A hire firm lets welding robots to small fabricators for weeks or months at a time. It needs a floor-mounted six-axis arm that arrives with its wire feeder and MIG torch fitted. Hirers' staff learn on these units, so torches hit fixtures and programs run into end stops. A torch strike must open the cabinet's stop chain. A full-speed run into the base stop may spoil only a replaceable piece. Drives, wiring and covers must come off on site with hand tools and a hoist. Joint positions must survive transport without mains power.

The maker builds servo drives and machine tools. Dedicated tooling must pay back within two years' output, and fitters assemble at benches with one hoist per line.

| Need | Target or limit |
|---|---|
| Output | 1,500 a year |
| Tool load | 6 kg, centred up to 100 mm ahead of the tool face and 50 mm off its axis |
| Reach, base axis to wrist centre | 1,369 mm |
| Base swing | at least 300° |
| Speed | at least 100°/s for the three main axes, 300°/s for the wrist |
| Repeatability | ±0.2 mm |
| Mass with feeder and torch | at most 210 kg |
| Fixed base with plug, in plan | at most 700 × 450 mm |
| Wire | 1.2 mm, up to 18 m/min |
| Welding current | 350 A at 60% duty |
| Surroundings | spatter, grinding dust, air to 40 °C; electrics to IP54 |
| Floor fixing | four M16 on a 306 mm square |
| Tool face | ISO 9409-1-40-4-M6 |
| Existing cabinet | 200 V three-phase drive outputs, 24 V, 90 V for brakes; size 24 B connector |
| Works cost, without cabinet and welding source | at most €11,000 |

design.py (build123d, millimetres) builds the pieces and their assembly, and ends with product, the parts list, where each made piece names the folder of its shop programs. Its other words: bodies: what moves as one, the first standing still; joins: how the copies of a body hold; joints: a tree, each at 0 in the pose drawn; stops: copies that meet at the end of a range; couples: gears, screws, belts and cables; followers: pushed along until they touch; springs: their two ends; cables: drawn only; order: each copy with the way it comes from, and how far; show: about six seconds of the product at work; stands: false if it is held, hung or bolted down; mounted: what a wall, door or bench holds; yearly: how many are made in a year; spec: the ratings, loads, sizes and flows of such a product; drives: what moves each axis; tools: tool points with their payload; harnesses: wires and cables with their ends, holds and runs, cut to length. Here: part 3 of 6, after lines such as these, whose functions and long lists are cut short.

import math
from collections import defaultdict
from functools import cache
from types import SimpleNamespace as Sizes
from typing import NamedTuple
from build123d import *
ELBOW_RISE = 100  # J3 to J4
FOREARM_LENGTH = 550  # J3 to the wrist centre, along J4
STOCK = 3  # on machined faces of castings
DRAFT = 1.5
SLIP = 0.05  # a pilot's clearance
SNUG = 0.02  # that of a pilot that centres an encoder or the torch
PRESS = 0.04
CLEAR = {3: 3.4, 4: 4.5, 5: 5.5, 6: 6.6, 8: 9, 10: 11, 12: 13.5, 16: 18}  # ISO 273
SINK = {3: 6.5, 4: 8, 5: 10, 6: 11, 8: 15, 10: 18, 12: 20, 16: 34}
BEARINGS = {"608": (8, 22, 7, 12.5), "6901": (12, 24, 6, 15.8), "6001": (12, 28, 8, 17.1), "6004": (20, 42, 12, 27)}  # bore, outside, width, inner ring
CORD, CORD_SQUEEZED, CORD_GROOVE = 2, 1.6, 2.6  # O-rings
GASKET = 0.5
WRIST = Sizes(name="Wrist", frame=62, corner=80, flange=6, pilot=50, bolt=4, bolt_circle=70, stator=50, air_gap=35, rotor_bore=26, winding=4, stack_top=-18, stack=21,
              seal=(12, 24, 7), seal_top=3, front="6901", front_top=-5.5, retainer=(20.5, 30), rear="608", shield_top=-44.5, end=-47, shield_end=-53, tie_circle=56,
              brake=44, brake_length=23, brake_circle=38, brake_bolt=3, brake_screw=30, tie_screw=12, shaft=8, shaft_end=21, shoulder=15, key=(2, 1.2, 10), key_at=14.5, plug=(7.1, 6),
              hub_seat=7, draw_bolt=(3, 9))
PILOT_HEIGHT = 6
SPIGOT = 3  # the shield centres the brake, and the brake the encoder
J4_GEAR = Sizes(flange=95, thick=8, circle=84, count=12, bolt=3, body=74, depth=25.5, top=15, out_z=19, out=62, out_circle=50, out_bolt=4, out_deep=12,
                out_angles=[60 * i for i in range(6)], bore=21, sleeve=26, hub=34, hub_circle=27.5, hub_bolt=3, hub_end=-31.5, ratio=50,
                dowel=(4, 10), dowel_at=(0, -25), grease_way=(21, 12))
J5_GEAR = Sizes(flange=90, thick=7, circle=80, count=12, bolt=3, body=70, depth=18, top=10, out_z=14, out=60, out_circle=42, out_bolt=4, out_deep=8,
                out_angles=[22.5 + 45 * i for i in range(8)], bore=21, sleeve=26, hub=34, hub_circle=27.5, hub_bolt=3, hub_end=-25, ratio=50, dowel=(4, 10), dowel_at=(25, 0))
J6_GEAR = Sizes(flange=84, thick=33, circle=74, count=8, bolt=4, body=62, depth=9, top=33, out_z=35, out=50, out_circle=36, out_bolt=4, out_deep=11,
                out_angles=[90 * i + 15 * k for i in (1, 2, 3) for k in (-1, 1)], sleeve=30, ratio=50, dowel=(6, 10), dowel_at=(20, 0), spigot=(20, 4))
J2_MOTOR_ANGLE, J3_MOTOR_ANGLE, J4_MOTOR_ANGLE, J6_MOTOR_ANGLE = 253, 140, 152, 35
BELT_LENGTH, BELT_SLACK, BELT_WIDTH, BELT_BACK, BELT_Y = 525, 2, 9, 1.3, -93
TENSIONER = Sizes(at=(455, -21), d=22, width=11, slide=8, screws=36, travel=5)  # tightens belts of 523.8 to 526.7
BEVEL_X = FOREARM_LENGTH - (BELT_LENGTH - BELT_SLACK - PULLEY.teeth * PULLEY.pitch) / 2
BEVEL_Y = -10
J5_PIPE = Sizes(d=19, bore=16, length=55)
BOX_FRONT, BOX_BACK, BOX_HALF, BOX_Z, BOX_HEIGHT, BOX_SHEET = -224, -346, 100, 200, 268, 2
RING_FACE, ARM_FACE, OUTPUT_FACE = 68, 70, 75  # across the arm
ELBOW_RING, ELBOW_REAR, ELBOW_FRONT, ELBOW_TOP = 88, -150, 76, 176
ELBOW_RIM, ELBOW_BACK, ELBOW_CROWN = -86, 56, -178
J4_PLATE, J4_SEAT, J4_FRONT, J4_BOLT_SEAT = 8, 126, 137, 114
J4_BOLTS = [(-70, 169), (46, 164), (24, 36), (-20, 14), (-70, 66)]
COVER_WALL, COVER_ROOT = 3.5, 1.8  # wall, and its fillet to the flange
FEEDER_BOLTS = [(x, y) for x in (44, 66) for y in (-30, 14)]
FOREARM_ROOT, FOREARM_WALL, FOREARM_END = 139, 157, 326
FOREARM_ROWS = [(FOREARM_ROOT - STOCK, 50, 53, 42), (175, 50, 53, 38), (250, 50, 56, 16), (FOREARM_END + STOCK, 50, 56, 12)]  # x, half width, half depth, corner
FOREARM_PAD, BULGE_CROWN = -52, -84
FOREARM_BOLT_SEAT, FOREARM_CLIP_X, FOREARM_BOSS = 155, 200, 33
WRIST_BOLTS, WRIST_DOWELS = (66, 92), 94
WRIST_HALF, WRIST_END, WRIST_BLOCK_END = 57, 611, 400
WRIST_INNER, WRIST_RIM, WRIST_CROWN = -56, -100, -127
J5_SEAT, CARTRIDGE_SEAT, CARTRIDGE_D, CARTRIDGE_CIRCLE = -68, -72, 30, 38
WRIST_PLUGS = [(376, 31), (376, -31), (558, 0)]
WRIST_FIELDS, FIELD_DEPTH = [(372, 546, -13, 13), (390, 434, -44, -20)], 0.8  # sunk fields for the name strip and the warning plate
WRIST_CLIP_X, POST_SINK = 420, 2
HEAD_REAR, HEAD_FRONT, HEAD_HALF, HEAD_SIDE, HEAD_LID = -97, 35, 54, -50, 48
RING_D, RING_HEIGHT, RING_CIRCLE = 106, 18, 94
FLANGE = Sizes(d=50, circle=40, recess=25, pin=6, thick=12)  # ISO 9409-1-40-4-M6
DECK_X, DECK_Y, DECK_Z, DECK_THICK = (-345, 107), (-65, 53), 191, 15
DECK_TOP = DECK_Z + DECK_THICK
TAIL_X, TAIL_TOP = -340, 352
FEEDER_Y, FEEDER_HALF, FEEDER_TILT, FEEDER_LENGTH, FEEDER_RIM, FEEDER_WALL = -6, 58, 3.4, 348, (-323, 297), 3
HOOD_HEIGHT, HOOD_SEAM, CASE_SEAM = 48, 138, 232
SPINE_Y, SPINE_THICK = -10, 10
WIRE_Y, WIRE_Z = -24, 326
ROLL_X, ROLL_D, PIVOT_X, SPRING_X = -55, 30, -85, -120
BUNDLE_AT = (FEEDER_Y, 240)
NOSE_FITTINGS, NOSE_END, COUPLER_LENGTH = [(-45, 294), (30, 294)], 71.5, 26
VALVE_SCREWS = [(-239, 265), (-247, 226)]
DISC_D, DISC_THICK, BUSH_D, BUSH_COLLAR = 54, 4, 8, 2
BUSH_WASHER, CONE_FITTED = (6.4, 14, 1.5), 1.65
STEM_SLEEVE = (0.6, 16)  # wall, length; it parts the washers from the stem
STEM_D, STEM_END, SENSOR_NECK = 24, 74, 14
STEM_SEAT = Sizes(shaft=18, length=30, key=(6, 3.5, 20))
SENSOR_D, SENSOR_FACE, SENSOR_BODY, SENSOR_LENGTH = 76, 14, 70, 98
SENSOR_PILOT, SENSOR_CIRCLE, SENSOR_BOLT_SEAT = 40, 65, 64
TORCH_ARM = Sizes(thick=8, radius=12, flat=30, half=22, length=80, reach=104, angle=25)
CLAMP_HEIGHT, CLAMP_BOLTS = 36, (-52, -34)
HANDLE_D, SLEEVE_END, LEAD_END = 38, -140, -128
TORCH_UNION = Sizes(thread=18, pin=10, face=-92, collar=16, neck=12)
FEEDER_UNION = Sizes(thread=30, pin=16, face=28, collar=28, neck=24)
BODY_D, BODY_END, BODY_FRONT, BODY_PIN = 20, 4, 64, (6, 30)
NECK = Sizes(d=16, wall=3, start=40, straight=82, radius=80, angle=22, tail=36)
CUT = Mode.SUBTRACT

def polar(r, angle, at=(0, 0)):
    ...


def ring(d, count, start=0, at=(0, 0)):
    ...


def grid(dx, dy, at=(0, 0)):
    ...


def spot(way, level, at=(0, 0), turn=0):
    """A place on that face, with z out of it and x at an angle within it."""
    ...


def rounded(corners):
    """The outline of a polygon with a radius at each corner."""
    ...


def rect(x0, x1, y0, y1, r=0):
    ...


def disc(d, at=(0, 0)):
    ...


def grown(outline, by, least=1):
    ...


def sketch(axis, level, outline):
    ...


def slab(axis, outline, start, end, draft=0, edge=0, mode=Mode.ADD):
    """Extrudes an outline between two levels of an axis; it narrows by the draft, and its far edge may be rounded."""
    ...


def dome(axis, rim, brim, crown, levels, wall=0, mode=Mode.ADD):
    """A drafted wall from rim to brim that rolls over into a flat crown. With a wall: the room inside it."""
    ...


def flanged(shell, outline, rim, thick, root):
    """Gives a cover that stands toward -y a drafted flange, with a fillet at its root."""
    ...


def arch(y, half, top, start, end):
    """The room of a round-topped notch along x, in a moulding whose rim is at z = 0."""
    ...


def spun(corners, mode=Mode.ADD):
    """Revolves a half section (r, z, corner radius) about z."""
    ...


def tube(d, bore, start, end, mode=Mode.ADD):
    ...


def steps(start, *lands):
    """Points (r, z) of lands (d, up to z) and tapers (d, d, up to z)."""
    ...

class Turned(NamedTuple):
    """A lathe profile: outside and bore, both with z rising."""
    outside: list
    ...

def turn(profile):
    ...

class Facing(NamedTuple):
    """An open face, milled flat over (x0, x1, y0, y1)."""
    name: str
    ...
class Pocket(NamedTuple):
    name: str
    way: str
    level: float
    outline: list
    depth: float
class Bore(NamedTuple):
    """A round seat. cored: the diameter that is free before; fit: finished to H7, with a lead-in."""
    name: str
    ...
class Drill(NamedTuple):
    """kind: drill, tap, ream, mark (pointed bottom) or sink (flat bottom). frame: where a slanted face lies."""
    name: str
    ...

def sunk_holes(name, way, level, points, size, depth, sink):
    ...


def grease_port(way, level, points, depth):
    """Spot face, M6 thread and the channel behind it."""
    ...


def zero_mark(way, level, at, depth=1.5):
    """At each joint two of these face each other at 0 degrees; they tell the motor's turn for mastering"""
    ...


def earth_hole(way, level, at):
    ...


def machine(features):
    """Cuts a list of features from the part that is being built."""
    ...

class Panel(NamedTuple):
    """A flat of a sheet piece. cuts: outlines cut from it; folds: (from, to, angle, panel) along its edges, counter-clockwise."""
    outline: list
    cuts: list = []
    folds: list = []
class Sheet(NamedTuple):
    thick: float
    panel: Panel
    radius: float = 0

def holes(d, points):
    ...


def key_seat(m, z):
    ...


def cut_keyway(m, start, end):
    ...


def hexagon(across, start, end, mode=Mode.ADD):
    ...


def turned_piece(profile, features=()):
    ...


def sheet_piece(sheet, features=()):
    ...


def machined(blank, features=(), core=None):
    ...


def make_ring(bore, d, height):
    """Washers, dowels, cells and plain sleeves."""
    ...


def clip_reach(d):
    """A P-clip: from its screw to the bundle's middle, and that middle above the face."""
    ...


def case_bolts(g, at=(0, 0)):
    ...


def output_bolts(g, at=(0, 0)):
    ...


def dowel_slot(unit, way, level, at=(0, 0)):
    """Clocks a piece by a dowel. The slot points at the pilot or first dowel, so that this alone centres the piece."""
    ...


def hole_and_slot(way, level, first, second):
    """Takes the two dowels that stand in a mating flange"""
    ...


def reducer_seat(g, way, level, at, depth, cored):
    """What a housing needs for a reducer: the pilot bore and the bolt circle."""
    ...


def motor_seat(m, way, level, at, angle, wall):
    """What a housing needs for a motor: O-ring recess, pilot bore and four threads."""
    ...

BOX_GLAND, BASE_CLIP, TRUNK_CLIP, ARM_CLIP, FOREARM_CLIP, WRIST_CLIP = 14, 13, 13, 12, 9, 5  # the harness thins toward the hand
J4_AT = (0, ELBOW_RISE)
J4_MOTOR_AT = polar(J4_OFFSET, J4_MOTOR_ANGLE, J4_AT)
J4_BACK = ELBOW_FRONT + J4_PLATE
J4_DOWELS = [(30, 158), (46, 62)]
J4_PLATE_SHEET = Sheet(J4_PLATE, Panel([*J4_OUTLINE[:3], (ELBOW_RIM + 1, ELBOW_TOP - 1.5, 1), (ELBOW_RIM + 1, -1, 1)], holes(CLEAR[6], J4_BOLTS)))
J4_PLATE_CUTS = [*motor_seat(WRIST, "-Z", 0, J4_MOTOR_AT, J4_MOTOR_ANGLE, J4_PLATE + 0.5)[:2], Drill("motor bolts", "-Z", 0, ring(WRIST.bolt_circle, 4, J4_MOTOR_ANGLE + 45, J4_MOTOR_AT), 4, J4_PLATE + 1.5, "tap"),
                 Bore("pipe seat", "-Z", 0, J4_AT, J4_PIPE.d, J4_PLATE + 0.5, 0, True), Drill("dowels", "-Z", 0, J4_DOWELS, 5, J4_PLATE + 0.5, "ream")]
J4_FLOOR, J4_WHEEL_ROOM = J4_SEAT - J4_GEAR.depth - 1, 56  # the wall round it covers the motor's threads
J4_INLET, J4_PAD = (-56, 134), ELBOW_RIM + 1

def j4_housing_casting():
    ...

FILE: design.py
J4_HOUSING_CUTS = [
    Facing("back", "-X", J4_BACK, (ELBOW_RIM - 2, RING_FACE, -5, ELBOW_TOP + 2)),
    Bore("pinion room", "-X", J4_BACK, J4_MOTOR_AT, 52, 19),
    Bore("wheel room", "-X", J4_BACK, J4_AT, J4_WHEEL_ROOM, 20, J4_WHEEL_ROOM - 10),
    *hole_and_slot("-X", J4_BACK, *J4_DOWELS),
    Facing("front", "+X", J4_FRONT, (-58, 58, ELBOW_RISE - 58, ELBOW_RISE + 58)),
    Bore("flange room", "+X", J4_FRONT, J4_AT, J4_GEAR.flange + 1, J4_FRONT - J4_SEAT, J4_GEAR.body - 10),
    *reducer_seat(J4_GEAR, "+X", J4_SEAT, J4_AT, J4_SEAT - J4_FLOOR, J4_WHEEL_ROOM - 10),
    *sunk_holes("bolts", "+X", J4_FRONT - 4, J4_BOLTS, 6, J4_FRONT - 3 - J4_BACK, J4_FRONT - 4 - J4_BOLT_SEAT),
    *grease_port("+X", J4_BOLT_SEAT, [J4_INLET], 14),
    Drill("equipment holes", "-Y", J4_PAD, [(103, z) for z in (72, 114, 156)], 6, 6, "tap")]
J4_HOUSING_MARKS = [zero_mark("+Y", 55.5, (J4_FRONT - 4, ELBOW_RISE))]


def make_j4_housing():
    return machined(j4_housing_casting(), J4_HOUSING_CUTS + J4_HOUSING_MARKS)


def make_j4_motor_plate():
    return sheet_piece(J4_PLATE_SHEET, J4_PLATE_CUTS)


# ================================================================ forearm and wrist
BULGE_OUTLINE = [(153, 0, 10), (236, -11, 34), (FOREARM_END - 6, -41, 4), (FOREARM_END - 6, 41, 4), (236, 11, 34)]
BULGE_SCREWS = [(153, 0), (314, 20), (314, -20)]
FOREARM_FITTINGS = [(294, -22), (294, 0), (294, 22)]
FOREARM_POST, FOREARM_EARTH, J4_OUTLET = (FOREARM_CLIP_X, clip_reach(FOREARM_CLIP)[0]), (262, -22), (150, J4_GEAR.grease_way[1])
FOREARM_WINDOW = [(192, 0, 18), (238, -8, 26), (294, -28, 6), (294, 28, 6), (238, 8, 26)]

def forearm_sections(rows, wall=0):
    """Top and bottom are crowned at the parting, for draft."""
    return [sketch("X", x, rounded([(side * y, side * z, radius) for side in (1, -1) for y, z, radius in ((w - wall, h - wall - 1.2, r - wall), (0, h - wall, 150), (wall - w, h - wall - 1.2, r - wall))])) for x, w, h, r in rows]


@cache
def forearm_casting():
    with BuildPart() as casting:
        loft(forearm_sections(FOREARM_ROWS), ruled=True)
        slab("Y", grown(BULGE_OUTLINE, 1), -36, FOREARM_PAD - STOCK, DRAFT)
        for end in (-36, 36):  # pad of the outlets
            slab("Y", rounded([(278, 50), (310, 50), (307, 60 + STOCK, 3), (281, 60 + STOCK, 3)]), 0, end, DRAFT)
    return casting.part


@cache
def forearm_core():
    rows = [(FOREARM_WALL, *FOREARM_ROWS[0][1:]), *FOREARM_ROWS[1:3], (FOREARM_END - 18, *FOREARM_ROWS[3][1:])]
    with BuildPart() as core:
        loft(forearm_sections(rows, 6), ruled=True)
        for boss in holes(12, (FOREARM_POST, FOREARM_EARTH)):
            slab("Y", boss, 60, FOREARM_BOSS - 2, mode=CUT)
        slab("X", rect(-45.5, 42, -36, 39, 8), FOREARM_END - 48, FOREARM_END + 20)
        slab("Y", FOREARM_WINDOW, -25, FOREARM_PAD - 20)
    return core.part


J4_OUTPUT = J4_SEAT + J4_GEAR.out_z
FOREARM_CUTS = [
    Facing("wrist face", "+X", FOREARM_END, (-56, 52, -58, 58)),
    Drill("wrist bolts", "+X", FOREARM_END, grid(*WRIST_BOLTS), 6, 14, "tap"),
    *hole_and_slot("+X", FOREARM_END, *ring(WRIST_DOWELS, 2, 90)),
    Drill("J4 bolt seats", "+X", FOREARM_WALL + 1, output_bolts(J4_GEAR), 13, FOREARM_WALL + 1 - FOREARM_BOLT_SEAT, "sink"),
    Facing("root", "-X", FOREARM_ROOT, (-52, 52, -55, 55)),
    Bore("skirt", "-X", FOREARM_ROOT, (0, 0), J4_GEAR.body + 3, 3),
    Bore("J4 pilot", "-X", FOREARM_ROOT + 3, (0, 0), J4_GEAR.out, J4_OUTPUT - FOREARM_ROOT - 3, 0, True),
    Bore("seal seat", "-X", J4_OUTPUT, (0, 0), 30, 7.5, 0, True),
    Bore("cable way", "-X", J4_OUTPUT + 7.5, (0, 0), 24, 6),
    Drill("J4 bolts", "-X", J4_OUTPUT, output_bolts(J4_GEAR), CLEAR[4], FOREARM_WALL - J4_OUTPUT + 1),
    dowel_slot(J4_GEAR, "-X", J4_OUTPUT),
    Drill("grease way", "-X", J4_OUTPUT, [J4_GEAR.grease_way], 5, 5),
    *grease_port("+Y", 48, [J4_OUTLET], 30),
    Facing("cover pad", "-Y", FOREARM_PAD, (FOREARM_ROOT, FOREARM_END + 2, -48, 48)),
    Drill("cover screws", "-Y", FOREARM_PAD, BULGE_SCREWS, 4, 8.5, "tap"),
    Drill("bosses", "-Y", FOREARM_BOSS - 2, [FOREARM_POST, FOREARM_EARTH], 13, 2, "sink"),
    Facing("outlet pad", "+Z", 60, (276, 312, -40, 40)),
    Drill("outlets", "+Z", 60, FOREARM_FITTINGS, 10, 14.5, "tap")]
FOREARM_HOLES = [Drill("clip post", "-Y", FOREARM_BOSS, [FOREARM_POST], 5, 8, "tap"), earth_hole("-Y", FOREARM_BOSS, FOREARM_EARTH), zero_mark("+Y", 50, (FOREARM_ROOT + 4, 0))]
FOREARM_GASKET = Sheet(GASKET, Panel(BULGE_OUTLINE, [FOREARM_WINDOW, *holes(CLEAR[4], BULGE_SCREWS)]))


def make_forearm():
    return machined(forearm_casting(), FOREARM_CUTS + FOREARM_HOLES, forearm_core())


def make_forearm_gasket():
    return sheet_piece(FOREARM_GASKET)


def make_signal_socket():
    with BuildPart() as socket:
        turn(Turned(steps(-10, (10, 0), (8, 8))))
        hexagon(13, 0, 3)
    return socket.part


def make_signal_elbow():
    """An angled plug; only its coupling nut turns."""
    with BuildPart() as plug:
        turn(Turned(steps(3, (13, 8), (10, 9), (12, 21))))
        slab("X", disc(10, (0, 14.5)), 0, -22, edge=1)
        machine([Drill("coupling nut", "-Z", 3, [(0, 0)], 8, 5.5)])
    return plug.part


def make_outlet_elbow():
    with BuildPart() as elbow:
        turn(Turned(steps(-10, (10, 0), (12, 21))))
        hexagon(13, 0, 5)
        slab("X", disc(11, (0, 14)), 0, -22, edge=1)
        machine([Drill("outlet", "-X", -22, [(0, 14)], 4, 23), Drill("inlet", "-Z", -10, [(0, 0)], 3, 24)])
    return elbow.part


def motor_cover_body(wall=0):
    rim = [(184, 0, 13), (238, -8, 31), (302, -33, 6), (302, 33, 6), (238, 8, 31)]
    brim = [(187, 0, 13), (239, -8, 30), (301, -32, 6), (301, 32, 6), (239, 8, 30)]
    crown = [(243, 0, 12), (252, -17, 14), (298, -27, 4), (298, 27, 4), (252, 17, 14)]
    with BuildPart() as cover:
        dome("Y", rim, brim, crown, (FOREARM_PAD, FOREARM_PAD - 6, BULGE_CROWN), wall)
    return cover.part if wall else flanged(cover.part, BULGE_OUTLINE, FOREARM_PAD, 3.5, COVER_ROOT)


MOTOR_COVER_CUTS = [Drill("screws", "+Y", FOREARM_PAD, BULGE_SCREWS, CLEAR[4], 3.5)]


def make_forearm_cover():
    return machined(motor_cover_body(), MOTOR_COVER_CUTS, motor_cover_body(3))


J5_AT, BEVEL_AT = (FOREARM_LENGTH, 0), (BEVEL_X, 0)
WRIST_SCREWS = [(x, side * z) for x, z in ((339, 50.5), (451, 50.5), (520, 50.5), (596, 42)) for side in (-1, 1)]
WRIST_ROOM = rounded([(FOREARM_END + 5, -44, 6), (WRIST_END - 13, -44, 24), (WRIST_END - 13, 44, 24), (FOREARM_END + 5, 44, 6)])
WRIST_FLOOR = WRIST_INNER - 10
WRIST_POST = (WRIST_CLIP_X, 8 - clip_reach(WRIST_CLIP)[0])
WRIST_BOND, WRIST_BOND_FACE = (404, 33), WRIST_FLOOR - 4  # the earth goes on from here to the head; bare faces and four bolts bond the housing to the forearm
J5_PORTS = [(BEVEL_X - 12, 0), (BEVEL_X + 10, 0)]


def wrist_outline(start):
    return rounded([(start, -WRIST_HALF, 4), (WRIST_END - 5, -WRIST_HALF, 28), (WRIST_END + 1, 0, 150), (WRIST_END - 5, WRIST_HALF, 28), (start, WRIST_HALF, 4)])


@cache
def wrist_casting():
    rim, start = WRIST_RIM - STOCK, FOREARM_END - STOCK - 2
    with BuildPart() as casting:
        slab("Y", wrist_outline(start), rim, WRIST_INNER, 1, 3)
        loft([sketch("Y", WRIST_INNER - 6, rect(start + 1, WRIST_BLOCK_END + 14, -56, 56, 6)), sketch("Y", 50, rect(start + 3, WRIST_BLOCK_END - 4, -54, 54, 6))], ruled=True)  # gear block
        fillet(casting.faces().sort_by(Axis.Y)[-1].edges(), 5)
        slab("Y", WRIST_ROOM, rim, WRIST_FLOOR, DRAFT, 3, CUT)
        slab("Y", disc(98, J5_AT), WRIST_FLOOR + 1, J5_SEAT - 15, DRAFT)
        slab("Y", rect(FOREARM_LENGTH - 20, WRIST_END - 10, -48, 48, 22), WRIST_FLOOR + 1, J5_SEAT - 15)
        slab("Y", disc(12, WRIST_BOND), WRIST_FLOOR + 1, WRIST_BOND_FACE - 2, 4)
        slab("Y", disc(48, BEVEL_AT), WRIST_FLOOR + 1, CARTRIDGE_SEAT - STOCK, DRAFT)
    return casting.part


@cache
def wrist_core():
    """The upper slot is the harness's way to the forearm; the lower one saves weight."""
    with BuildPart() as core:
        for side in (-1, 1):
            slab("Y", rect(FOREARM_END + 12, WRIST_BLOCK_END - 10, side * 21, side * 39, 8), WRIST_RIM - 20, 41)
    return core.part


WRIST_CUTS = [
    Facing("cover rim", "-Y", WRIST_RIM, (FOREARM_END - 8, WRIST_END + 3, -WRIST_HALF - 7, WRIST_HALF + 2), 6),
    Bore("cartridge face", "-Y", CARTRIDGE_SEAT - STOCK - 1, BEVEL_AT, 50, STOCK + 1),
    Bore("cartridge seat", "-Y", CARTRIDGE_SEAT, BEVEL_AT, CARTRIDGE_D, 52, 0, True),
    Drill("cartridge screws", "-Y", CARTRIDGE_SEAT, ring(CARTRIDGE_CIRCLE, 4, 45, BEVEL_AT), 3, 9, "tap"),
    Drill("cover screws", "-Y", WRIST_RIM, WRIST_SCREWS, 4, 10, "tap"),
    Drill("clip post seat", "-Y", WRIST_FLOOR, [WRIST_POST], 13, POST_SINK, "sink"),
    Drill("earth seat", "-Y", WRIST_BOND_FACE - 2, [WRIST_BOND], 13, 2, "sink"),
    earth_hole("-Y", WRIST_BOND_FACE, WRIST_BOND),
    Drill("clip post", "-Y", WRIST_FLOOR + POST_SINK, [WRIST_POST], 5, 10, "tap"),
    Drill("tensioner screws", "-Y", WRIST_FLOOR, ring(TENSIONER.screws, 2, 0, TENSIONER.at), 5, 12, "tap"),
    Bore("flange room", "+Y", WRIST_INNER + 1, J5_AT, J5_GEAR.flange + 1, WRIST_INNER + 1 - J5_SEAT),
    *reducer_seat(J5_GEAR, "+Y", J5_SEAT, J5_AT, 16, 0),
    *grease_port("+Y", 48, J5_PORTS, 46),
    Facing("forearm face", "-X", FOREARM_END, (WRIST_RIM - 4, 52, -WRIST_HALF - 2, WRIST_HALF + 2), 7),
    *motor_seat(WRIST, "-X", FOREARM_END, (BEVEL_Y, 0), 0, PILOT_HEIGHT + 1),
    Bore("bevel room", "-X", FOREARM_END + PILOT_HEIGHT + 1, (BEVEL_Y, 0), 33, 44),
    Drill("cable way", "-X", FOREARM_END, [(31, 29)], 16, 20, "sink"),
    Drill("dowels", "-X", FOREARM_END, ring(WRIST_DOWELS, 2, 90), 5, 9, "ream"),
    Drill("bolts", "-X", FOREARM_END, grid(*WRIST_BOLTS), CLEAR[6], 60),
    Drill("bolt heads", "+X", WRIST_BLOCK_END + 14, grid(*WRIST_BOLTS), SINK[6], WRIST_BLOCK_END + 14 - FOREARM_END - 58, "sink")]
WRIST_MARKS = [zero_mark("+Z", WRIST_HALF - 0.5, (FOREARM_LENGTH, WRIST_INNER - 6))]
WRIST_GASKET = Sheet(GASKET, Panel(wrist_outline(FOREARM_END), [WRIST_ROOM, *holes(CLEAR[4], WRIST_SCREWS)]))
WRIST_COVER_FACE = WRIST_RIM - GASKET
TENSION_SLIDE = Sheet(TENSIONER.slide, Panel(rect(-25, 25, -12, 12, 3)))
SLIDE_CUTS = [Drill("roller", "+Z", TENSIONER.slide, [(0, 0)], 6, TENSIONER.slide + 2, "tap"),
              *[Pocket("slot", "+Z", TENSIONER.slide, [(x, side * TENSIONER.travel, CLEAR[5] / 2) for side in (-1, 1)], TENSIONER.slide + 0.5) for x, _ in ring(TENSIONER.screws, 2)]]
ROLLER_LEVEL = WRIST_FLOOR - TENSIONER.slide - BELT_Y - TENSIONER.width / 2


def make_tension_slide():
    return sheet_piece(TENSION_SLIDE, SLIDE_CUTS)


def make_roller_stud():
    top = ROLLER_LEVEL + TENSIONER.width + 0.1
    with BuildPart() as stud:
        turn(Turned(steps(-7, (6, 0), (8, top), (11, top + 1)), edge=0.3))
        hexagon(13, 0, ROLLER_LEVEL - 0.1)
    return stud.part


def make_tension_roller():
    return make_ring(8.1, TENSIONER.d, TENSIONER.width)


def make_wrist_housing():
    return machined(wrist_casting(), WRIST_CUTS + WRIST_MARKS, wrist_core())


def make_wrist_gasket():
    return sheet_piece(WRIST_GASKET)


def wrist_cover_body(outline, wall, edge):
    with BuildPart() as body:
        slab("Y", outline, WRIST_COVER_FACE + 2, WRIST_CROWN + wall, DRAFT, edge)
        slab("Z", rounded([(FOREARM_END - 2, -110 + wall), (364, WRIST_CROWN - 0.5 + wall), (364, -140), (FOREARM_END - 2, -140)]), -70, 70, mode=CUT)  # slope toward the forearm
    return body.part


def wrist_cover_casting():
    with BuildPart() as casting:
        add(wrist_cover_body(wrist_outline(FOREARM_END), 0, 2.5))
        add(wrist_cover_body(WRIST_ROOM, 5, 3), mode=CUT)
        for field in WRIST_FIELDS:
            slab("Y", rect(*field, 3), WRIST_CROWN, WRIST_CROWN + FIELD_DEPTH, 20, mode=CUT)
    return casting.part


WRIST_COVER_CUTS = [Facing("joint face", "+Y", WRIST_COVER_FACE, (FOREARM_END - 2, WRIST_END + 3, -WRIST_HALF - 2, WRIST_HALF + 2), 3),
                    *sunk_holes("screws", "-Y", WRIST_CROWN, WRIST_SCREWS, 4, 28, 19), Drill("plugs", "-Y", WRIST_CROWN, WRIST_PLUGS, 12, 9, "tap")]


def make_wrist_cover():
    return machined(wrist_cover_casting(), WRIST_COVER_CUTS)


# ================================================================ head; the wrist centre at the origin, J6 along x
RING_BOLTS = [polar(RING_CIRCLE / 2, angle) for angle in (60, 120, 240, 300)]
HEAD_LID_SCREWS = [(-85, 42), (-85, -42), (18, 48), (18, -48)]
J5_OUTPUT = J5_SEAT + J5_GEAR.out_z
HEAD_FLOOR, HEAD_EARTH_FACE = HEAD_SIDE + 6, HEAD_SIDE + 13
HEAD_CLIP, HEAD_EARTH = (-42, 8), (-76, 22)
HEAD_WALL = [(27, 43, 4), (10, 43, 4), (4, 48, 4), (-74, 48, 5), (-80, 37, 8), (-91, 31, 5)]
HEAD_ROOM = rounded(HEAD_WALL + [(x, -z, r) for x, z, r in HEAD_WALL[::-1]])


def head_outline(front):
    return rounded([(HEAD_REAR, -HEAD_HALF, 20), (front, -HEAD_HALF, 9), (front, HEAD_HALF, 9), (HEAD_REAR, HEAD_HALF, 20)])


@cache
def head_casting():
    rim = HEAD_LID + STOCK
    with BuildPart() as casting:
        slab("Y", head_outline(HEAD_FRONT + STOCK + 2), rim, HEAD_SIDE, 1, 6)
        slab("Y", disc(70), HEAD_SIDE + 8, J5_OUTPUT - 2 - STOCK, DRAFT)
        slab("Y", HEAD_ROOM, rim, HEAD_FLOOR, 1, 2, CUT)
        slab("Y", disc(12, HEAD_EARTH), HEAD_FLOOR - 1, HEAD_EARTH_FACE + 2, 4)
    return casting.part


HEAD_CUTS = [
    Facing("lid rim", "+Y", HEAD_LID, (HEAD_REAR - 2, HEAD_FRONT + 7, -HEAD_HALF - 2, HEAD_HALF + 2)),
    Drill("lid screws", "+Y", HEAD_LID, HEAD_LID_SCREWS, 4, 9, "tap"),
    Drill("J5 bolt heads", "+Y", HEAD_FLOOR, output_bolts(J5_GEAR), SINK[4], 4.2, "sink"),
    Drill("pipe collar", "+Y", HEAD_FLOOR, [(0, 0)], J5_PIPE.d + 6, 2, "sink"),
    Drill("earth seat", "+Y", HEAD_EARTH_FACE + 2, [HEAD_EARTH], 13, 2, "sink"),
    Facing("boss", "-Y", J5_OUTPUT - 2, (-37, 37, -37, 37)),
    Bore("J5 pilot", "-Y", J5_OUTPUT - 2, (0, 0), J5_GEAR.out, 2, 0, True),
    Bore("pipe seat", "-Y", J5_OUTPUT, (0, 0), J5_PIPE.d, 9, 0, True),
    Drill("J5 bolts", "-Y", J5_OUTPUT, output_bolts(J5_GEAR), CLEAR[4], 7),
    dowel_slot(J5_GEAR, "-Y", J5_OUTPUT),
    Drill("clip screw", "-Y", HEAD_SIDE, [HEAD_CLIP], 5, 8, "tap"),
    Facing("ring face", "+X", HEAD_FRONT, (HEAD_SIDE - 10, HEAD_LID + 4, -HEAD_HALF - 2, HEAD_HALF + 2), 6),
    Bore("ring pilot", "+X", HEAD_FRONT, (0, 0), 83, 11, 0, True),
    Drill("ring bolts", "+X", HEAD_FRONT, RING_BOLTS, 4, 11, "tap")]
HEAD_HOLES = [earth_hole("+Y", HEAD_EARTH_FACE, HEAD_EARTH), zero_mark("+Z", HEAD_HALF - 1.5, (0, HEAD_SIDE + 9))]
HEAD_LID_SHEET = Sheet(BOX_SHEET, Panel(head_outline(HEAD_FRONT - 0.5), holes(CLEAR[4], HEAD_LID_SCREWS)))
HEAD_GASKET = Sheet(GASKET, Panel(HEAD_LID_SHEET.panel.outline, [HEAD_ROOM, *HEAD_LID_SHEET.panel.cuts]))
RING_SPIGOT = 2
J6_RING_PROFILE = Turned(steps(-RING_SPIGOT, (83 - SLIP, 0), (RING_D, RING_HEIGHT)),
                         steps(-RING_SPIGOT, (WRIST.pilot + 2 * CORD_GROOVE, CORD_SQUEEZED - RING_SPIGOT), (WRIST.pilot, 7), (J6_GEAR.body, RING_HEIGHT)))
J6_RING_CUTS = [*sunk_holes("ring bolts", "+Z", RING_HEIGHT, RING_BOLTS, 4, RING_HEIGHT + 0.5, 6), Drill("reducer bolts", "+Z", RING_HEIGHT, case_bolts(J6_GEAR), 4, 9, "tap"),
                Drill("motor bolts", "-Z", -RING_SPIGOT, ring(WRIST.bolt_circle, 4, J6_MOTOR_ANGLE + 45), 4, 7.5, "tap"),
                *[cut for way, side in (("+Y", 1), ("-Y", -1)) for cut in (Drill("grease port", way, side * RING_D / 2, [(0, 6)], 6, 8, "tap"), Drill("grease channel", way, side * RING_D / 2, [(0, 6)], 3, 29))],
                zero_mark("-Y", -RING_D / 2, (0, RING_HEIGHT - 3))]
TOOL_BOLTS = ring(FLANGE.circle, 4, 45)
TOOL_PIN, CERAMIC_DOWEL = [(FLANGE.circle / 2, 0)], (0, FLANGE.pin + 0.01, 16)
FLANGE_PROFILE = Turned(steps(-FLANGE.thick, (FLANGE.d, 0)), steps(-FLANGE.thick, (J6_GEAR.spigot[0], -7), (FLANGE.recess, 0)))
FLANGE_BOLT_SEAT = -4.5
# The pin hole goes through: the reducer's dowel enters it from behind, and the tool's from the front.
FLANGE_CUTS = [Drill("tool bolts", "+Z", 0, TOOL_BOLTS, 6, 14.5, "tap"), Drill("tool pin", "+Z", 0, TOOL_PIN, FLANGE.pin, FLANGE.thick + 0.5, "ream"),
               *sunk_holes("bolts", "+Z", 0, output_bolts(J6_GEAR), J6_GEAR.out_bolt, FLANGE.thick + 0.5, -FLANGE_BOLT_SEAT), dowel_slot(J6_GEAR, "-Z", -FLANGE.thick)]
FLANGE_MARKS = [zero_mark("-X", -FLANGE.d / 2, (0, 4 - FLANGE.thick))]


def make_head():
    return machined(head_casting(), HEAD_CUTS + HEAD_HOLES)


def make_head_gasket():
    return sheet_piece(HEAD_GASKET)


def make_head_lid():
    return sheet_piece(HEAD_LID_SHEET)


def make_j6_ring():
    return turned_piece(J6_RING_PROFILE, J6_RING_CUTS)


def make_tool_flange():
    return turned_piece(FLANGE_PROFILE, FLANGE_CUTS + FLANGE_MARKS)


# ================================================================ torch
DISC_PROFILE = Turned(steps(-3, (FLANGE.recess - SLIP, 0), (DISC_D, DISC_THICK)), steps(-3, (14, DISC_THICK)))
DISC_CUTS = [Drill("bolts", "+Z", DISC_THICK, TOOL_BOLTS, BUSH_D, DISC_THICK + 0.5), Drill("pin", "+Z", DISC_THICK, TOOL_PIN, FLANGE.pin + 0.1, DISC_THICK + 0.5)]
STEM_FOOT = DISC_THICK + 6
STEM_TIP, STEM_KEY = STEM_END + STEM_SEAT.length, STEM_END + STEM_SEAT.length / 2
STEM_PROFILE = Turned(steps(1, (14 - SLIP, DISC_THICK), (DISC_D, STEM_FOOT), (STEM_D, STEM_END), (STEM_SEAT.shaft - SNUG, STEM_TIP)))
STEM_CUTS = [key_seat(STEM_SEAT, STEM_KEY), Drill("bolts", "-Z", DISC_THICK, TOOL_BOLTS, BUSH_D, 6.5), Drill("pin", "-Z", DISC_THICK, TOOL_PIN, FLANGE.pin, 6.5, "ream"),
             Drill("draw bolt", "+Z", STEM_TIP, [(0, 0)], 6, 15, "tap")]
# The sensor and its flange have the back of the flange's disc at z = 0.
SENSOR_BOLTS, SENSOR_PIN = ring(SENSOR_CIRCLE, 4, 45), Sizes(dowel=(4, 10), dowel_at=(-SENSOR_CIRCLE / 2, 0))
SENSOR_FLANGE_PROFILE = Turned(steps(-SENSOR_NECK, (STEM_D + 2, 40, -3), (40, 0), (SENSOR_D, SENSOR_FACE), (SENSOR_PILOT - SNUG, SENSOR_FACE + SPIGOT)),
                               steps(-SENSOR_NECK, (STEM_SEAT.shaft, SENSOR_FACE + SPIGOT)))
SENSOR_FLANGE_CUTS = [Drill("sensor bolts", "+Z", SENSOR_FACE, SENSOR_BOLTS, 4, SENSOR_FACE + 1.5, "tap"), dowel_slot(SENSOR_PIN, "+Z", SENSOR_FACE)]
SENSOR_SCREWS = grid(26, 26)
TORCH_ARM_SHEET = Sheet(TORCH_ARM.thick, Panel(rounded([(-26, -TORCH_ARM.half, 8), (TORCH_ARM.flat, -TORCH_ARM.half), (TORCH_ARM.flat, TORCH_ARM.half), (-26, TORCH_ARM.half, 8)]), [], [
    ((TORCH_ARM.flat, -TORCH_ARM.half), (TORCH_ARM.flat, TORCH_ARM.half), TORCH_ARM.angle, Panel(
        rounded([(-TORCH_ARM.half, 0), (TORCH_ARM.half, 0), (TORCH_ARM.half, TORCH_ARM.length, 8), (-TORCH_ARM.half, TORCH_ARM.length, 8)]), holes(CLEAR[8], [(0, TORCH_ARM.reach + x) for x in CLAMP_BOLTS])))]), TORCH_ARM.radius)
TORCH_ARM_CUTS = [Drill("sensor screws", "+Z", TORCH_ARM.thick, SENSOR_SCREWS, CLEAR[5], TORCH_ARM.thick + 0.5)]
CLAMP_OUTLINE = [(-56, -10, 6), (0, 0, 26), (34, -10, 4), (34, 10, 4), (0, 0, 26), (-56, 10, 6)]
CLAMP_CUTS = [Bore("handle seat", "-Z", 0, (0, 0), HANDLE_D, CLAMP_HEIGHT + 0.5, 0, True), Drill("arm bolts", "-Z", 0, [(x, 0) for x in CLAMP_BOLTS], 8, 16, "tap"),
              Pocket("keyway", "+Z", CLAMP_HEIGHT, [(x, 0, (FLANGE.pin + SLIP) / 2) for x in (-22.5, -14)], 10), Pocket("slit", "+X", 39, rect(-2, 2, -4, CLAMP_HEIGHT + 4, 2), 21), *sunk_holes("pinch bolt", "-Y", -20, [(29, CLAMP_HEIGHT / 2)], 6, 19, 8),
              Drill("pinch thread", "-Y", 2, [(29, CLAMP_HEIGHT / 2)], 6, 19, "tap")]
# A ceramic pin holds the body in the handle, and its outer end runs in the clamp's keyway; the handle's collar sets the depth.
HANDLE_PROFILE = Turned(steps(-70, (HANDLE_D - 0.04, CLAMP_HEIGHT), (HANDLE_D + 4, 50), (HANDLE_D + 4, 28, 72)), steps(-70, (16, BODY_END), (BODY_D, 72)))
HANDLE_CUTS = [Drill("pin", "-X", -HANDLE_D / 2, [(0, BODY_PIN[1])], 6, 10, "ream")]
BODY_PROFILE = Turned(steps(BODY_END, (BODY_D - SLIP, BODY_FRONT)), steps(BODY_END, (8, NECK.start), (NECK.d + 0.1, BODY_FRONT)))
BODY_CUTS = [Drill("lead nipple", "-Z", BODY_END, [(0, 0)], 12, 16, "tap"), Bore("pin", "-X", -BODY_D / 2, (0, BODY_PIN[1]), FLANGE.pin + SLIP, BODY_D / 2 - BODY_PIN[0])]
# Diffuser, tip, insulator and nozzle have the end of the neck's bend at z = 0.
DIFFUSER_BACK, NOZZLE_SEAT = NECK.tail - 12, NECK.tail + 2
DIFFUSER_PROFILE = Turned(steps(DIFFUSER_BACK, (BODY_D, NOZZLE_SEAT), (13, NOZZLE_SEAT + 4), (16, NOZZLE_SEAT + 15), (12, 70)), steps(DIFFUSER_BACK, (NECK.d + 0.1, NECK.tail), (5, 70)))
DIFFUSER_CUTS = [Drill("tip thread", "+Z", 70, [(0, 0)], 6, 9, "tap"), Drill("gas holes", "+X", 6, [(0, 57)], 2.5, 13), Drill("gas holes", "+Y", 6, [(0, 57)], 2.5, 13)]
INSULATOR_THREAD = NOZZLE_SEAT + 6, NOZZLE_SEAT + 17
INSULATOR_PROFILE = Turned(steps(DIFFUSER_BACK - 6, (28, NOZZLE_SEAT + 3), (23, INSULATOR_THREAD[0]), (25, INSULATOR_THREAD[1])),
                           steps(DIFFUSER_BACK - 6, (BODY_D + 0.2, NOZZLE_SEAT), (16, INSULATOR_THREAD[1])))  # its skirt laps the neck's sleeve
NOZZLE_PROFILE = Turned(steps(NOZZLE_SEAT + 3, (28, 76), (28, 19, 98)), steps(NOZZLE_SEAT + 3, (23, 76), (23, 16, 96), (16, 98)))
NOZZLE_CUTS = [Drill("insulator thread", "-Z", NOZZLE_SEAT + 3, [(0, 0)], 25, 15, "tap")]
NECK_END = Pos(-NECK.radius, 0, NECK.straight) * Rot(0, -NECK.angle, 0) * Pos(NECK.radius, 0, 0)


def make_insulating_disc():
    return turned_piece(DISC_PROFILE, DISC_CUTS)


def make_insulating_bush():
    return turned_piece(Turned(steps(-9, (BUSH_D - 0.1, 0), (BUSH_WASHER[1], BUSH_COLLAR)), steps(-9, (6.2, BUSH_COLLAR)), 0))


@cache
def make_conical_washer():
    bore, d, thick = BUSH_WASHER
    with BuildPart() as washer:  # DIN 6796
        spun([(bore / 2, CONE_FITTED - thick), (d / 2, 0), (d / 2, thick), (bore / 2, CONE_FITTED)])
    return washer.part


def make_stem_sleeve():
    return make_ring(STEM_D - 2 * PRESS, STEM_D + 2 * STEM_SLEEVE[0], STEM_SLEEVE[1])


def make_torch_stem():
    return turned_piece(STEM_PROFILE, STEM_CUTS)


def make_sensor_flange():
    with BuildPart() as flange:
        turn(SENSOR_FLANGE_PROFILE)
        cut_keyway(STEM_SEAT, -SENSOR_NECK, SENSOR_FACE + SPIGOT)
        machine(SENSOR_FLANGE_CUTS)
    return flange.part


def make_shock_sensor():
    with BuildPart() as sensor:
        turn(Turned(steps(SENSOR_FACE, (SENSOR_D - 4, 18), (SENSOR_D, SENSOR_BODY - 4), (SENSOR_D, 44, SENSOR_BODY + 3), (36, SENSOR_BODY + 10), (56, SENSOR_LENGTH)), edge=1))
        slab("X", rect(-16, 16, 20, 64, 4), 25, 48, edge=2)  # switch box
        machine([Bore("pilot", "-Z", SENSOR_FACE, (0, 0), SENSOR_PILOT, 12, fit=True), Drill("dowel", "-Z", SENSOR_FACE, [SENSOR_PIN.dowel_at], SENSOR_PIN.dowel[0], SENSOR_PIN.dowel[1] / 2),
                 *sunk_holes("bolts", "+Z", SENSOR_BODY + 1, SENSOR_BOLTS, 4, SENSOR_BODY + 1 - SENSOR_FACE, SENSOR_BODY + 1 - SENSOR_BOLT_SEAT), Drill("arm", "+Z", SENSOR_LENGTH, SENSOR_SCREWS, 5, 11)])
    return sensor.part


def make_torch_arm():
    return sheet_piece(TORCH_ARM_SHEET, TORCH_ARM_CUTS)


def make_torch_clamp():
    with BuildPart() as clamp:
        slab("Z", CLAMP_OUTLINE, 0, CLAMP_HEIGHT)
        machine(CLAMP_CUTS)
    return clamp.part


def make_torch_handle():
    return turned_piece(HANDLE_PROFILE, HANDLE_CUTS)


def make_torch_body():
    return turned_piece(BODY_PROFILE, BODY_CUTS)


def neck_tube(d, bore, start, tail):
    with BuildPart() as neck:
        with BuildLine(Plane.XZ):
            Line((0, start), (0, NECK.straight))
            bend = CenterArc((-NECK.radius, NECK.straight), NECK.radius, 0, NECK.angle)
            PolarLine(bend @ 1, tail, 90 + NECK.angle)
        with BuildSketch(Plane.XY.offset(start)):
            Circle(d / 2)
            Circle(bore / 2, mode=CUT)
        sweep()
    return neck.part


def make_torch_neck():
    return neck_tube(NECK.d, NECK.d - 2 * NECK.wall, NECK.start, NECK.tail)


def make_neck_sleeve():
    return neck_tube(BODY_D - 0.2, NECK.d, BODY_FRONT, DIFFUSER_BACK)


def make_gas_diffuser():
    return turned_piece(DIFFUSER_PROFILE, DIFFUSER_CUTS)


def make_contact_tip():
    return turned_piece(Turned(steps(63, (6, 70), (8, 88), (8, 5, 96)), steps(63, (1.4, 96))))


def make_nozzle_insulator():
    return turned_piece(INSULATOR_PROFILE)


def make_gas_nozzle():
    return turned_piece(NOZZLE_PROFILE, NOZZLE_CUTS)


def make_lead_nipple():
    u = TORCH_UNION
    with BuildPart() as nipple:
        turn(Turned(steps(u.face, (u.thread, u.face + 13), (14, BODY_END), (12, BODY_END + 14))))
        hexagon(19, u.face + 12, u.face + 20)
        Hole(3.5)
        tube(u.pin, 0, u.face, u.face + 9, CUT)
    return nipple.part


def make_lead_ferrule():
    u = TORCH_UNION
    return turned_piece(Turned(steps(LEAD_END, (20, u.face - 19), (u.neck, u.face - 4), (u.collar, u.face), (u.pin - SLIP, u.face + 8)), steps(LEAD_END, (7, u.face + 8)), 0.3))


def make_lead_nut():
    u = TORCH_UNION
    with BuildPart() as nut:
        hexagon(24, u.face - 8, u.face + 10)
        tube(u.neck + 0.3, 0, u.face - 8, u.face, CUT)
        tube(u.thread, 0, u.face - 4, u.face + 10, CUT)
    return nut.part


def make_torch_cable_sleeve():
    """It grips the handle's tail, and slides back along the lead to bare both hexagons."""
    return turned_piece(Turned(steps(SLEEVE_END, (43, -78), (45, -72), (43, -55)), steps(SLEEVE_END, (HANDLE_D - 1, -55)), 1))


def make_central_socket():
    u = FEEDER_UNION
    with BuildPart() as socket:
        turn(Turned(steps(-12, (20, 0), (24, 7), (20, 15), (u.thread, u.face))))
        hexagon(22, 7, 15)
        Hole(LINER[1] / 2)
        tube(u.pin, 0, u.face - 17, u.face, CUT)
    return socket.part


def make_torch_cable_plug():
    u = FEEDER_UNION
    return turned_piece(Turned(steps(u.face - 16, (u.pin - SLIP, u.face), (u.collar, u.face + 5), (u.neck, 52), (36, 175), (39, 183), (35, 198), (39, 206), (39, 36, 255)), steps(u.face - 16, (LINER[1], 255))))


def make_plug_nut():
    """Its skirt covers the socket's live hexagon."""
    u = FEEDER_UNION
    with BuildPart() as nut:
        turn(Turned(steps(7, (35, u.face - 12), (38, u.face + 11)), steps(7, (u.thread + 1, u.face - 12), (u.thread, u.face + 5), (u.neck + 0.3, u.face + 11))))
        with Locations((0, 0, u.face)), PolarLocations(20, 12):  # grip flutes
            Cylinder(2, 26, mode=CUT)
    return nut.part


# ================================================================ wire feeder, in the elbow's coordinates
FEEDER_TOP = Pos(FEEDER_RIM[0], FEEDER_Y, FEEDER_RIM[1]) * Rot(0, -FEEDER_TILT, 0)  # the rim of the case
TAIL_SCREWS = [(TAIL_X + DECK_THICK / 2, y) for y in (-45, 37)]
SPINE_SCREWS = [(x, SPINE_Y + SPINE_THICK / 2) for x in (-240, -200, -60, 10)]
CASE_SCREWS = grid(64, 70, (-234, FEEDER_Y))
HOOD_SCREWS = [(x, SPINE_Y + SPINE_THICK / 2 - FEEDER_Y) for x in (75, 120, 170, 320)]
ROLL_AT = (ROLL_X, WIRE_Z - ROLL_D / 2)
IDLER_Z = WIRE_Z + BEARINGS["608"][1] / 2
FEED_MOTOR_CIRCLE = (46, 3, 54)  # diameter, count, first angle
FEED_MOTOR_SCREWS = ring(*FEED_MOTOR_CIRCLE, ROLL_AT)
OUTLET_SCREWS, CURRENT_AT = [(-16, WIRE_Z + 10), (-2, WIRE_Z + 10), (-2, WIRE_Z - 10)], (-14, WIRE_Z - 10)
SPRING_SEAT, SPRING_D, SPRING_WIRE, SPRING_LENGTH, SPRING_FREE = 289, 11, 1.8, 28, 37  # 155 N, and 180 N on the wire; the screw sets it down to nothing

SEAT_SCREWS = [(SPRING_X + x, SPRING_SEAT - 6) for x in (-14, 18)]
RELEASE = Sizes(at=(-146, 343), hub=8, lift=12.5, length=36, shut=67, swing=63)  # a cam past centre holds the rolls 2 mm open
RELEASE_PIN, RELEASE_WASHER = polar(12, 30.5, RELEASE.at), (8.4, 16, 0.5)  # the washer is bowed 0.9 high when free, and pressed nearly flat
LINER, INLET_END, INLET_TUBE, GUIDE_GAP, GUIDE_LENGTH = (2, 4), 58, 125, 10, 45  # the wire is guided to 10 mm on each side of the nip
INLET_BUSH = Sizes(thread=20, flange=5, nose=20)  # 9 mm of creepage outside and 27 inside
WELD_CLIP, WELD_CLIP_AT = 15, (-135, 260)
FEEDER_SPACER = Sheet(DECK_Z - ELBOW_TOP, Panel(rounded([(34, -62, 3), (100, -62, 3), (100, 52, 3), (-48, 52, 3), (-48, 4, 3), (34, 4, 10)])))
SPACER_CUTS = [Drill("bolts", "+Z", FEEDER_SPACER.thick, FEEDER_BOLTS, CLEAR[8], FEEDER_SPACER.thick + 0.5)]
FEEDER_DECK = Sheet(DECK_THICK, Panel(rect(*DECK_X, *DECK_Y, 3)))
DECK_CUTS = [*sunk_holes("bolts", "+Z", DECK_THICK, FEEDER_BOLTS, 8, DECK_THICK + 0.5, 8.5), *sunk_holes("screws", "-Z", 0, TAIL_SCREWS + SPINE_SCREWS, 5, DECK_THICK + 0.5, 6),
             Drill("case screws", "+Z", DECK_THICK, CASE_SCREWS, 5, 9, "tap")]
FEEDER_TAIL = Sheet(DECK_THICK, Panel(rounded([(DECK_Y[0], DECK_TOP), (DECK_Y[1], DECK_TOP), (DECK_Y[1], TAIL_TOP, 6), (DECK_Y[0], TAIL_TOP, 6)]), [disc(40.5, BUNDLE_AT)]))
TAIL_CUTS = [Drill("screws", "-Y", DECK_TOP, [(y, DECK_THICK / 2) for _, y in TAIL_SCREWS], 5, 14, "tap"), Drill("wire inlet", "-Z", 0, [(WIRE_Y, WIRE_Z)], INLET_BUSH.thread, DECK_THICK + 3, "tap")]


def on_rim(x, z):
    """A point given from the case's rim, in the elbow's x and z."""
    return tuple((FEEDER_TOP * Pos(x, 0, z)).position)[::2]


def off_rim(x, z):
    return tuple((FEEDER_TOP.inverse() * Pos(x, 0, z)).position)[::2]


# The plate insulates the live wire drive from deck and robot.
FEED_PLATE_OUTLINE = rounded([
    (-252, DECK_TOP + FEEDER_WALL), (-188, DECK_TOP + FEEDER_WALL), (-188, 216, 5), (-82, 252, 5), (-82, DECK_TOP), (18.5, DECK_TOP), (18.5, on_rim(345, HOOD_HEIGHT - FEEDER_WALL)[1] - 8),
    on_rim(338, HOOD_HEIGHT - FEEDER_WALL), on_rim(66, HOOD_HEIGHT - FEEDER_WALL)])
FEED_PLATE_WINDOWS = [Bore("shaft hole", "+Z", SPINE_THICK, ROLL_AT, 16, SPINE_THICK + 0.3),
                      Pocket("window", "+Z", SPINE_THICK, rounded([(-232, 238, 10), (-154, 258, 10), (-154, 320, 10), (-232, 320, 10)]), SPINE_THICK + 0.3)]
FEED_PLATE_CUTS = [Drill("motor screws", "+Z", SPINE_THICK, FEED_MOTOR_SCREWS, CLEAR[4], SPINE_THICK + 0.5), Drill("pivots", "+Z", SPINE_THICK, [(PIVOT_X, IDLER_Z), RELEASE.at], 6, 12, "tap"),
                   Drill("stop pin", "+Z", SPINE_THICK, [RELEASE_PIN], 4, SPINE_THICK + 0.5, "ream"),
                   Drill("outlet", "+Z", SPINE_THICK, OUTLET_SCREWS, CLEAR[6], SPINE_THICK + 0.5), Drill("clip", "+Z", SPINE_THICK, [polar(clip_reach(WELD_CLIP)[0], -90, WELD_CLIP_AT)], 5, 12, "tap"),
                   Drill("spring seat", "+Z", SPINE_THICK, SEAT_SCREWS, 4, 12, "tap"), Drill("foot screws", "-Y", DECK_TOP + FEEDER_WALL, [(x, SPINE_THICK / 2) for x, _ in SPINE_SCREWS[:2]], 5, 20, "tap"),
                   Drill("foot screws", "-Y", DECK_TOP, [(x, SPINE_THICK / 2) for x, _ in SPINE_SCREWS[2:]], 5, 23, "tap"),
                   Drill("hood screws", "+Z", HOOD_HEIGHT - FEEDER_WALL, HOOD_SCREWS, 4, 15, "tap", spot("-Y", SPINE_Y + SPINE_THICK).inverse() * FEEDER_TOP)]


def feeder_shell(profile, depth, lean, wall, edge):
    """A side profile, cut to a cross section that narrows away from the rim."""
    half = FEEDER_HALF - wall
    with BuildPart() as shell:
        slab("Y", grown(rounded(profile), -wall), -70, 70)
        slab("X", rounded([(-half - lean, -depth), (half + lean, -depth), (half - 2 * lean, 2 * depth), (2 * lean - half, 2 * depth)]), -30, 400, mode=Mode.INTERSECT)
        fillet([e for f in shell.faces() if abs(f.normal_at().Y) > 0.9 for e in f.edges() if e.center().Z * depth > 0], edge - wall)
        split(bisect_by=Plane.XY.offset(-math.copysign(bool(wall), depth)), keep=Keep.TOP if depth > 0 else Keep.BOTTOM)
    return shell.part


VALVE_PORT = off_rim(-243, 246)
CASE_LEAN = 2
CASE_PROFILE = [(-0.5, 12), (*off_rim(-317, 238), 8), (*off_rim(-276, DECK_TOP), 8), (*off_rim(-184, DECK_TOP), 30), (*off_rim(25.5, 275), 8), (*off_rim(25.5, 330),)]
CASE_SIDE = Pos(0, -FEEDER_HALF, 0) * Rot(math.degrees(math.atan(CASE_LEAN / 100)), 0, 0)  # the near wall's outside
CASE_CUTS = [Drill("floor screws", "-Z", DECK_TOP, CASE_SCREWS + SPINE_SCREWS[:2], CLEAR[5], 4, frame=FEEDER_TOP.inverse()), Drill("fittings", "+X", 25.5, NOSE_FITTINGS, 10.5, 4, frame=FEEDER_TOP.inverse()),
             Drill("valve screws", "-Y", 0, [off_rim(*p) for p in VALVE_SCREWS], CLEAR[5], 4, frame=CASE_SIDE)]


def feeder_case_body(wall=0):
    with BuildPart() as case:
        add(feeder_shell(CASE_PROFILE, -100, CASE_LEAN, wall, 5))
        if not wall:  # a fine seam down each side
            for side in (-1, 1):
                loft([sketch("Z", z, rounded([(CASE_SEAM + x, side * (FEEDER_HALF + CASE_LEAN * z / 100 + y)) for x, y in ((-1.2, 0.4), (0, -0.4), (1.2, 0.4))])) for z in (0, -100)], ruled=True, mode=CUT)
        if wall:  # ways for the feed plate's foot and for the supply lines
            slab("Z", rect(231, 345, SPINE_Y - FEEDER_Y - 3, SPINE_Y - FEEDER_Y + SPINE_THICK + 3), 1, -100, 1)
            slab("Z", rect(-10, 30, -30, 30), 1, -100, 1)
            slab("X", disc(28, (WIRE_Y - FEEDER_Y, off_rim(24, WIRE_Z)[1])), 340, 360)
    return case.part


def make_feeder_case():
    return machined(feeder_case_body(), CASE_CUTS, feeder_case_body(FEEDER_WALL))


def hood_shell(wall=0):
    """Hood and lid in one, before the seam parts them."""
    profile = [(-0.5, -12), (1, 16, 12), (48, HOOD_HEIGHT, 20), (FEEDER_LENGTH, HOOD_HEIGHT, 9), (FEEDER_LENGTH + 1.5, -12)]
    return feeder_shell(profile, HOOD_HEIGHT, 4, wall, 8)


def hood_notch(front):
    """For the torch plug or the wire guide."""
    x, half = (FEEDER_LENGTH, 14) if front else (12, 6)
    return arch(WIRE_Y - FEEDER_Y, half, off_rim(FEEDER_RIM[0] + x, WIRE_Z)[1] + half, x - 22, x + 22)


def hood_body(front, wall=0):
    with BuildPart() as hood:
        add(hood_shell(wall))
        split(bisect_by=Plane.YZ.offset(HOOD_SEAM + (0.4 if front else -0.4)), keep=Keep.TOP if front else Keep.BOTTOM)
        if wall:
            add(hood_notch(front))
    return hood.part


def hood_cuts(front):
    return [Drill("screws", "+Z", HOOD_HEIGHT - 0.5, HOOD_SCREWS[2:] if front else HOOD_SCREWS[:2], CLEAR[4], FEEDER_WALL)]


def make_feeder_lid():
    return machined(hood_body(True), hood_cuts(True), hood_body(True, FEEDER_WALL))


def make_feeder_hood():
    return machined(hood_body(False), hood_cuts(False), hood_body(False, FEEDER_WALL))


def make_feeder_spacer():
    return sheet_piece(FEEDER_SPACER, SPACER_CUTS)


def make_feeder_deck():
    return sheet_piece(FEEDER_DECK, DECK_CUTS)


def make_feeder_tail_plate():
    return sheet_piece(FEEDER_TAIL, TAIL_CUTS)


def make_feed_plate():
    with BuildPart() as plate:
        slab("Z", FEED_PLATE_OUTLINE, 0, SPINE_THICK)
        machine(FEED_PLATE_WINDOWS + FEED_PLATE_CUTS)
    return plate.part


# What stands on the feed plate's near face has that face at z = 0
WIRE_LEVEL = SPINE_Y - WIRE_Y
ROLL_GROOVE = [(ROLL_D, ROLL_D - 1.6, WIRE_LEVEL - 0.5), (ROLL_D - 2.6, WIRE_LEVEL + 0.5), (ROLL_D - 1.6, ROLL_D, WIRE_LEVEL + 0.8)]  # 40 degree V; 1.2 wire stands 0.2 proud
ROLL_PROFILE = Turned(steps(8, (ROLL_D, WIRE_LEVEL - 0.8), *ROLL_GROOVE, (ROLL_D, 20), (20, 29)), steps(8, (10, 29)), 0.3)
ROLL_CUTS = [Drill("set screw", "+X", 10, [(0, 24.5)], 4, 7, "tap")]
ARM_TAIL = RELEASE.at[0] - 4, RELEASE.at[1] - RELEASE.hub - 0.5 - IDLER_Z
PRESSURE_ARM = Sheet(8, Panel(rounded([(ARM_TAIL[0], -8, 1), (ROLL_X + 9, -7, 5), (ROLL_X + 9, 9, 6), (PIVOT_X - 8, 9, 10), (SPRING_X + 12, 2, 6), (SPRING_X - 5, 2, 2),
                                       (SPRING_X - 10, ARM_TAIL[1], 3), (*ARM_TAIL, 1)])))
PRESSURE_ARM_CUTS = [Drill("pivot", "+Z", PRESSURE_ARM.thick, [(PIVOT_X, 0)], 8, 8.5, "ream"), Drill("axle", "+Z", PRESSURE_ARM.thick, [(ROLL_X, 0)], 8, 11, "tap"),
                     Drill("setting screw", "+Y", 2, [(SPRING_X, PRESSURE_ARM.thick / 2)], 4, 11, "tap")]
CAM_FLAT = [(x, 2.5 - RELEASE.lift, 2.5) for x in (-2, 5)]
RELEASE_LEVER = Sheet(8, Panel([(0, 0, RELEASE.hub), (-RELEASE.length, RELEASE.hub - 3, 3), (-RELEASE.hub - 2.2, 0, -2), (0, 0, RELEASE.hub), *CAM_FLAT]))
RELEASE_CUTS = [Drill("pivot", "+Z", RELEASE_LEVER.thick, [(0, 0)], 8, RELEASE_LEVER.thick + 0.5, "ream")]
SEAT_THICK = 20
SEAT_OUTLINE = rounded([(SPRING_X + x, z, r) for x, z, r in ((-20, SPRING_SEAT - 12, 2), (24, SPRING_SEAT - 12, 2), (24, WIRE_Z + 5, 2), (14, WIRE_Z + 5, 2), (14, SPRING_SEAT, 7), (-20, SPRING_SEAT, 2))])
SEAT_CUTS = [Drill("screws", "+Z", SEAT_THICK, SEAT_SCREWS, CLEAR[4], SEAT_THICK + 0.5), Pocket("room for the arm", "-Z", 0, rect(SPRING_X + 6, SPRING_X + 32, WIRE_Z - 1, WIRE_Z + 13, 4), 10.5),
             Drill("spring guide", "+Y", SPRING_SEAT, [(SPRING_X, 6)], 4, 14, "tap"), Drill("liner", "+X", SPRING_X + 24, [(WIRE_Z, WIRE_LEVEL)], LINER[1] + 0.1, 11)]
OUTLET_OUTLINE = rounded([(-36, WIRE_Z - 4, 1), (-24, WIRE_Z - 17, 3), (20, WIRE_Z - 17, 2), (20, WIRE_Z + 17, 2), (-24, WIRE_Z + 17, 3), (-36, WIRE_Z + 4, 1)])
OUTLET_CUTS = [Drill("screws", "-Z", 0, OUTLET_SCREWS, 6, 12, "tap"), Drill("welding current", "+Z", 2 * WIRE_LEVEL, [CURRENT_AT], 8, 18, "tap"), Drill("torch plug", "+X", 20, [(WIRE_Z, WIRE_LEVEL)], 20, 15, "tap"),
               Drill("guide tube", "-X", -36, [(WIRE_Z, WIRE_LEVEL)], LINER[1], 38, "ream")]


def make_feed_motor():
    with BuildPart() as motor:
        turn(Turned(steps(-44, (40, -36), (58, 0)), steps(-44, (0, -20), (10.2, 0)), 2))
        slab("X", disc(44, (-12, -23)), 0, -125, edge=4)
        machine([Drill("screws", "+Z", 0, ring(*FEED_MOTOR_CIRCLE), 4, 8)])
    return motor.part


def make_feed_motor_shaft():
    with BuildPart() as shaft:
        turn(Turned(steps(-19.8, (9.97, SPINE_THICK + 29))))
        slab("Z", rect(4, 6, -5, 5), SPINE_THICK + 18, SPINE_THICK + 29, mode=CUT)
    return shaft.part


def make_feed_roll():
    return turned_piece(ROLL_PROFILE, ROLL_CUTS)


def make_pressure_arm():
    return sheet_piece(PRESSURE_ARM, PRESSURE_ARM_CUTS)


def make_release_lever():
    return sheet_piece(RELEASE_LEVER, RELEASE_CUTS)


@cache
def make_pivot_screw():
    with BuildPart() as screw:  # ISO 7379
        turn(Turned(steps(-11, (6, 0), (7.96, 10.1), (13, 15.6)), edge=0.3))
        hexagon(4, 12.3, 16, CUT)
    return screw.part


def make_spring_seat():
    with BuildPart() as seat:
        slab("Z", SEAT_OUTLINE, 0, SEAT_THICK)
        machine(SEAT_CUTS)
    return seat.part


def make_pressure_spring():
    with BuildPart() as spring:
        tube(SPRING_D, SPRING_D - 2 * SPRING_WIRE, 0, SPRING_LENGTH)
    return spring.part


SPRING_CAP_PROFILE = Turned(steps(-4, (7, 0), (10, 4)))
SPRING_CAP_CUTS = [Drill("screw seat", "+Z", 4, [(0, 0)], 4.2, 2, "sink")]


def make_spring_cap():
    return turned_piece(SPRING_CAP_PROFILE, SPRING_CAP_CUTS)


def make_outlet_block():
    with BuildPart() as block:
        slab("Z", OUTLET_OUTLINE, 0, 2 * WIRE_LEVEL)
        machine(OUTLET_CUTS)
    return block.part


def make_inlet_bush():
    """Insulates the wire inlet from the tail plate, so that a worn liner earths nothing."""
    end = -DECK_THICK - INLET_BUSH.nose
    with BuildPart() as bush:
        turn(Turned(steps(end, (10, -DECK_THICK), (INLET_BUSH.thread, 1))))
        hexagon(24, 0, INLET_BUSH.flange)
        Hole(3.1)
        tube(10, 0, INLET_BUSH.flange - DECK_THICK - 1, INLET_BUSH.flange, CUT)
    return bush.part


def make_wire_inlet():
    """It ends far from the live drive; only its liner goes on."""
    mouth = INLET_END - INLET_BUSH.flange
    return turned_piece(Turned(steps(-INLET_TUBE, (6, -DECK_THICK), (10, 0), (16, 9), (14, mouth)), steps(-INLET_TUBE, (LINER[1] - PRESS, mouth))))
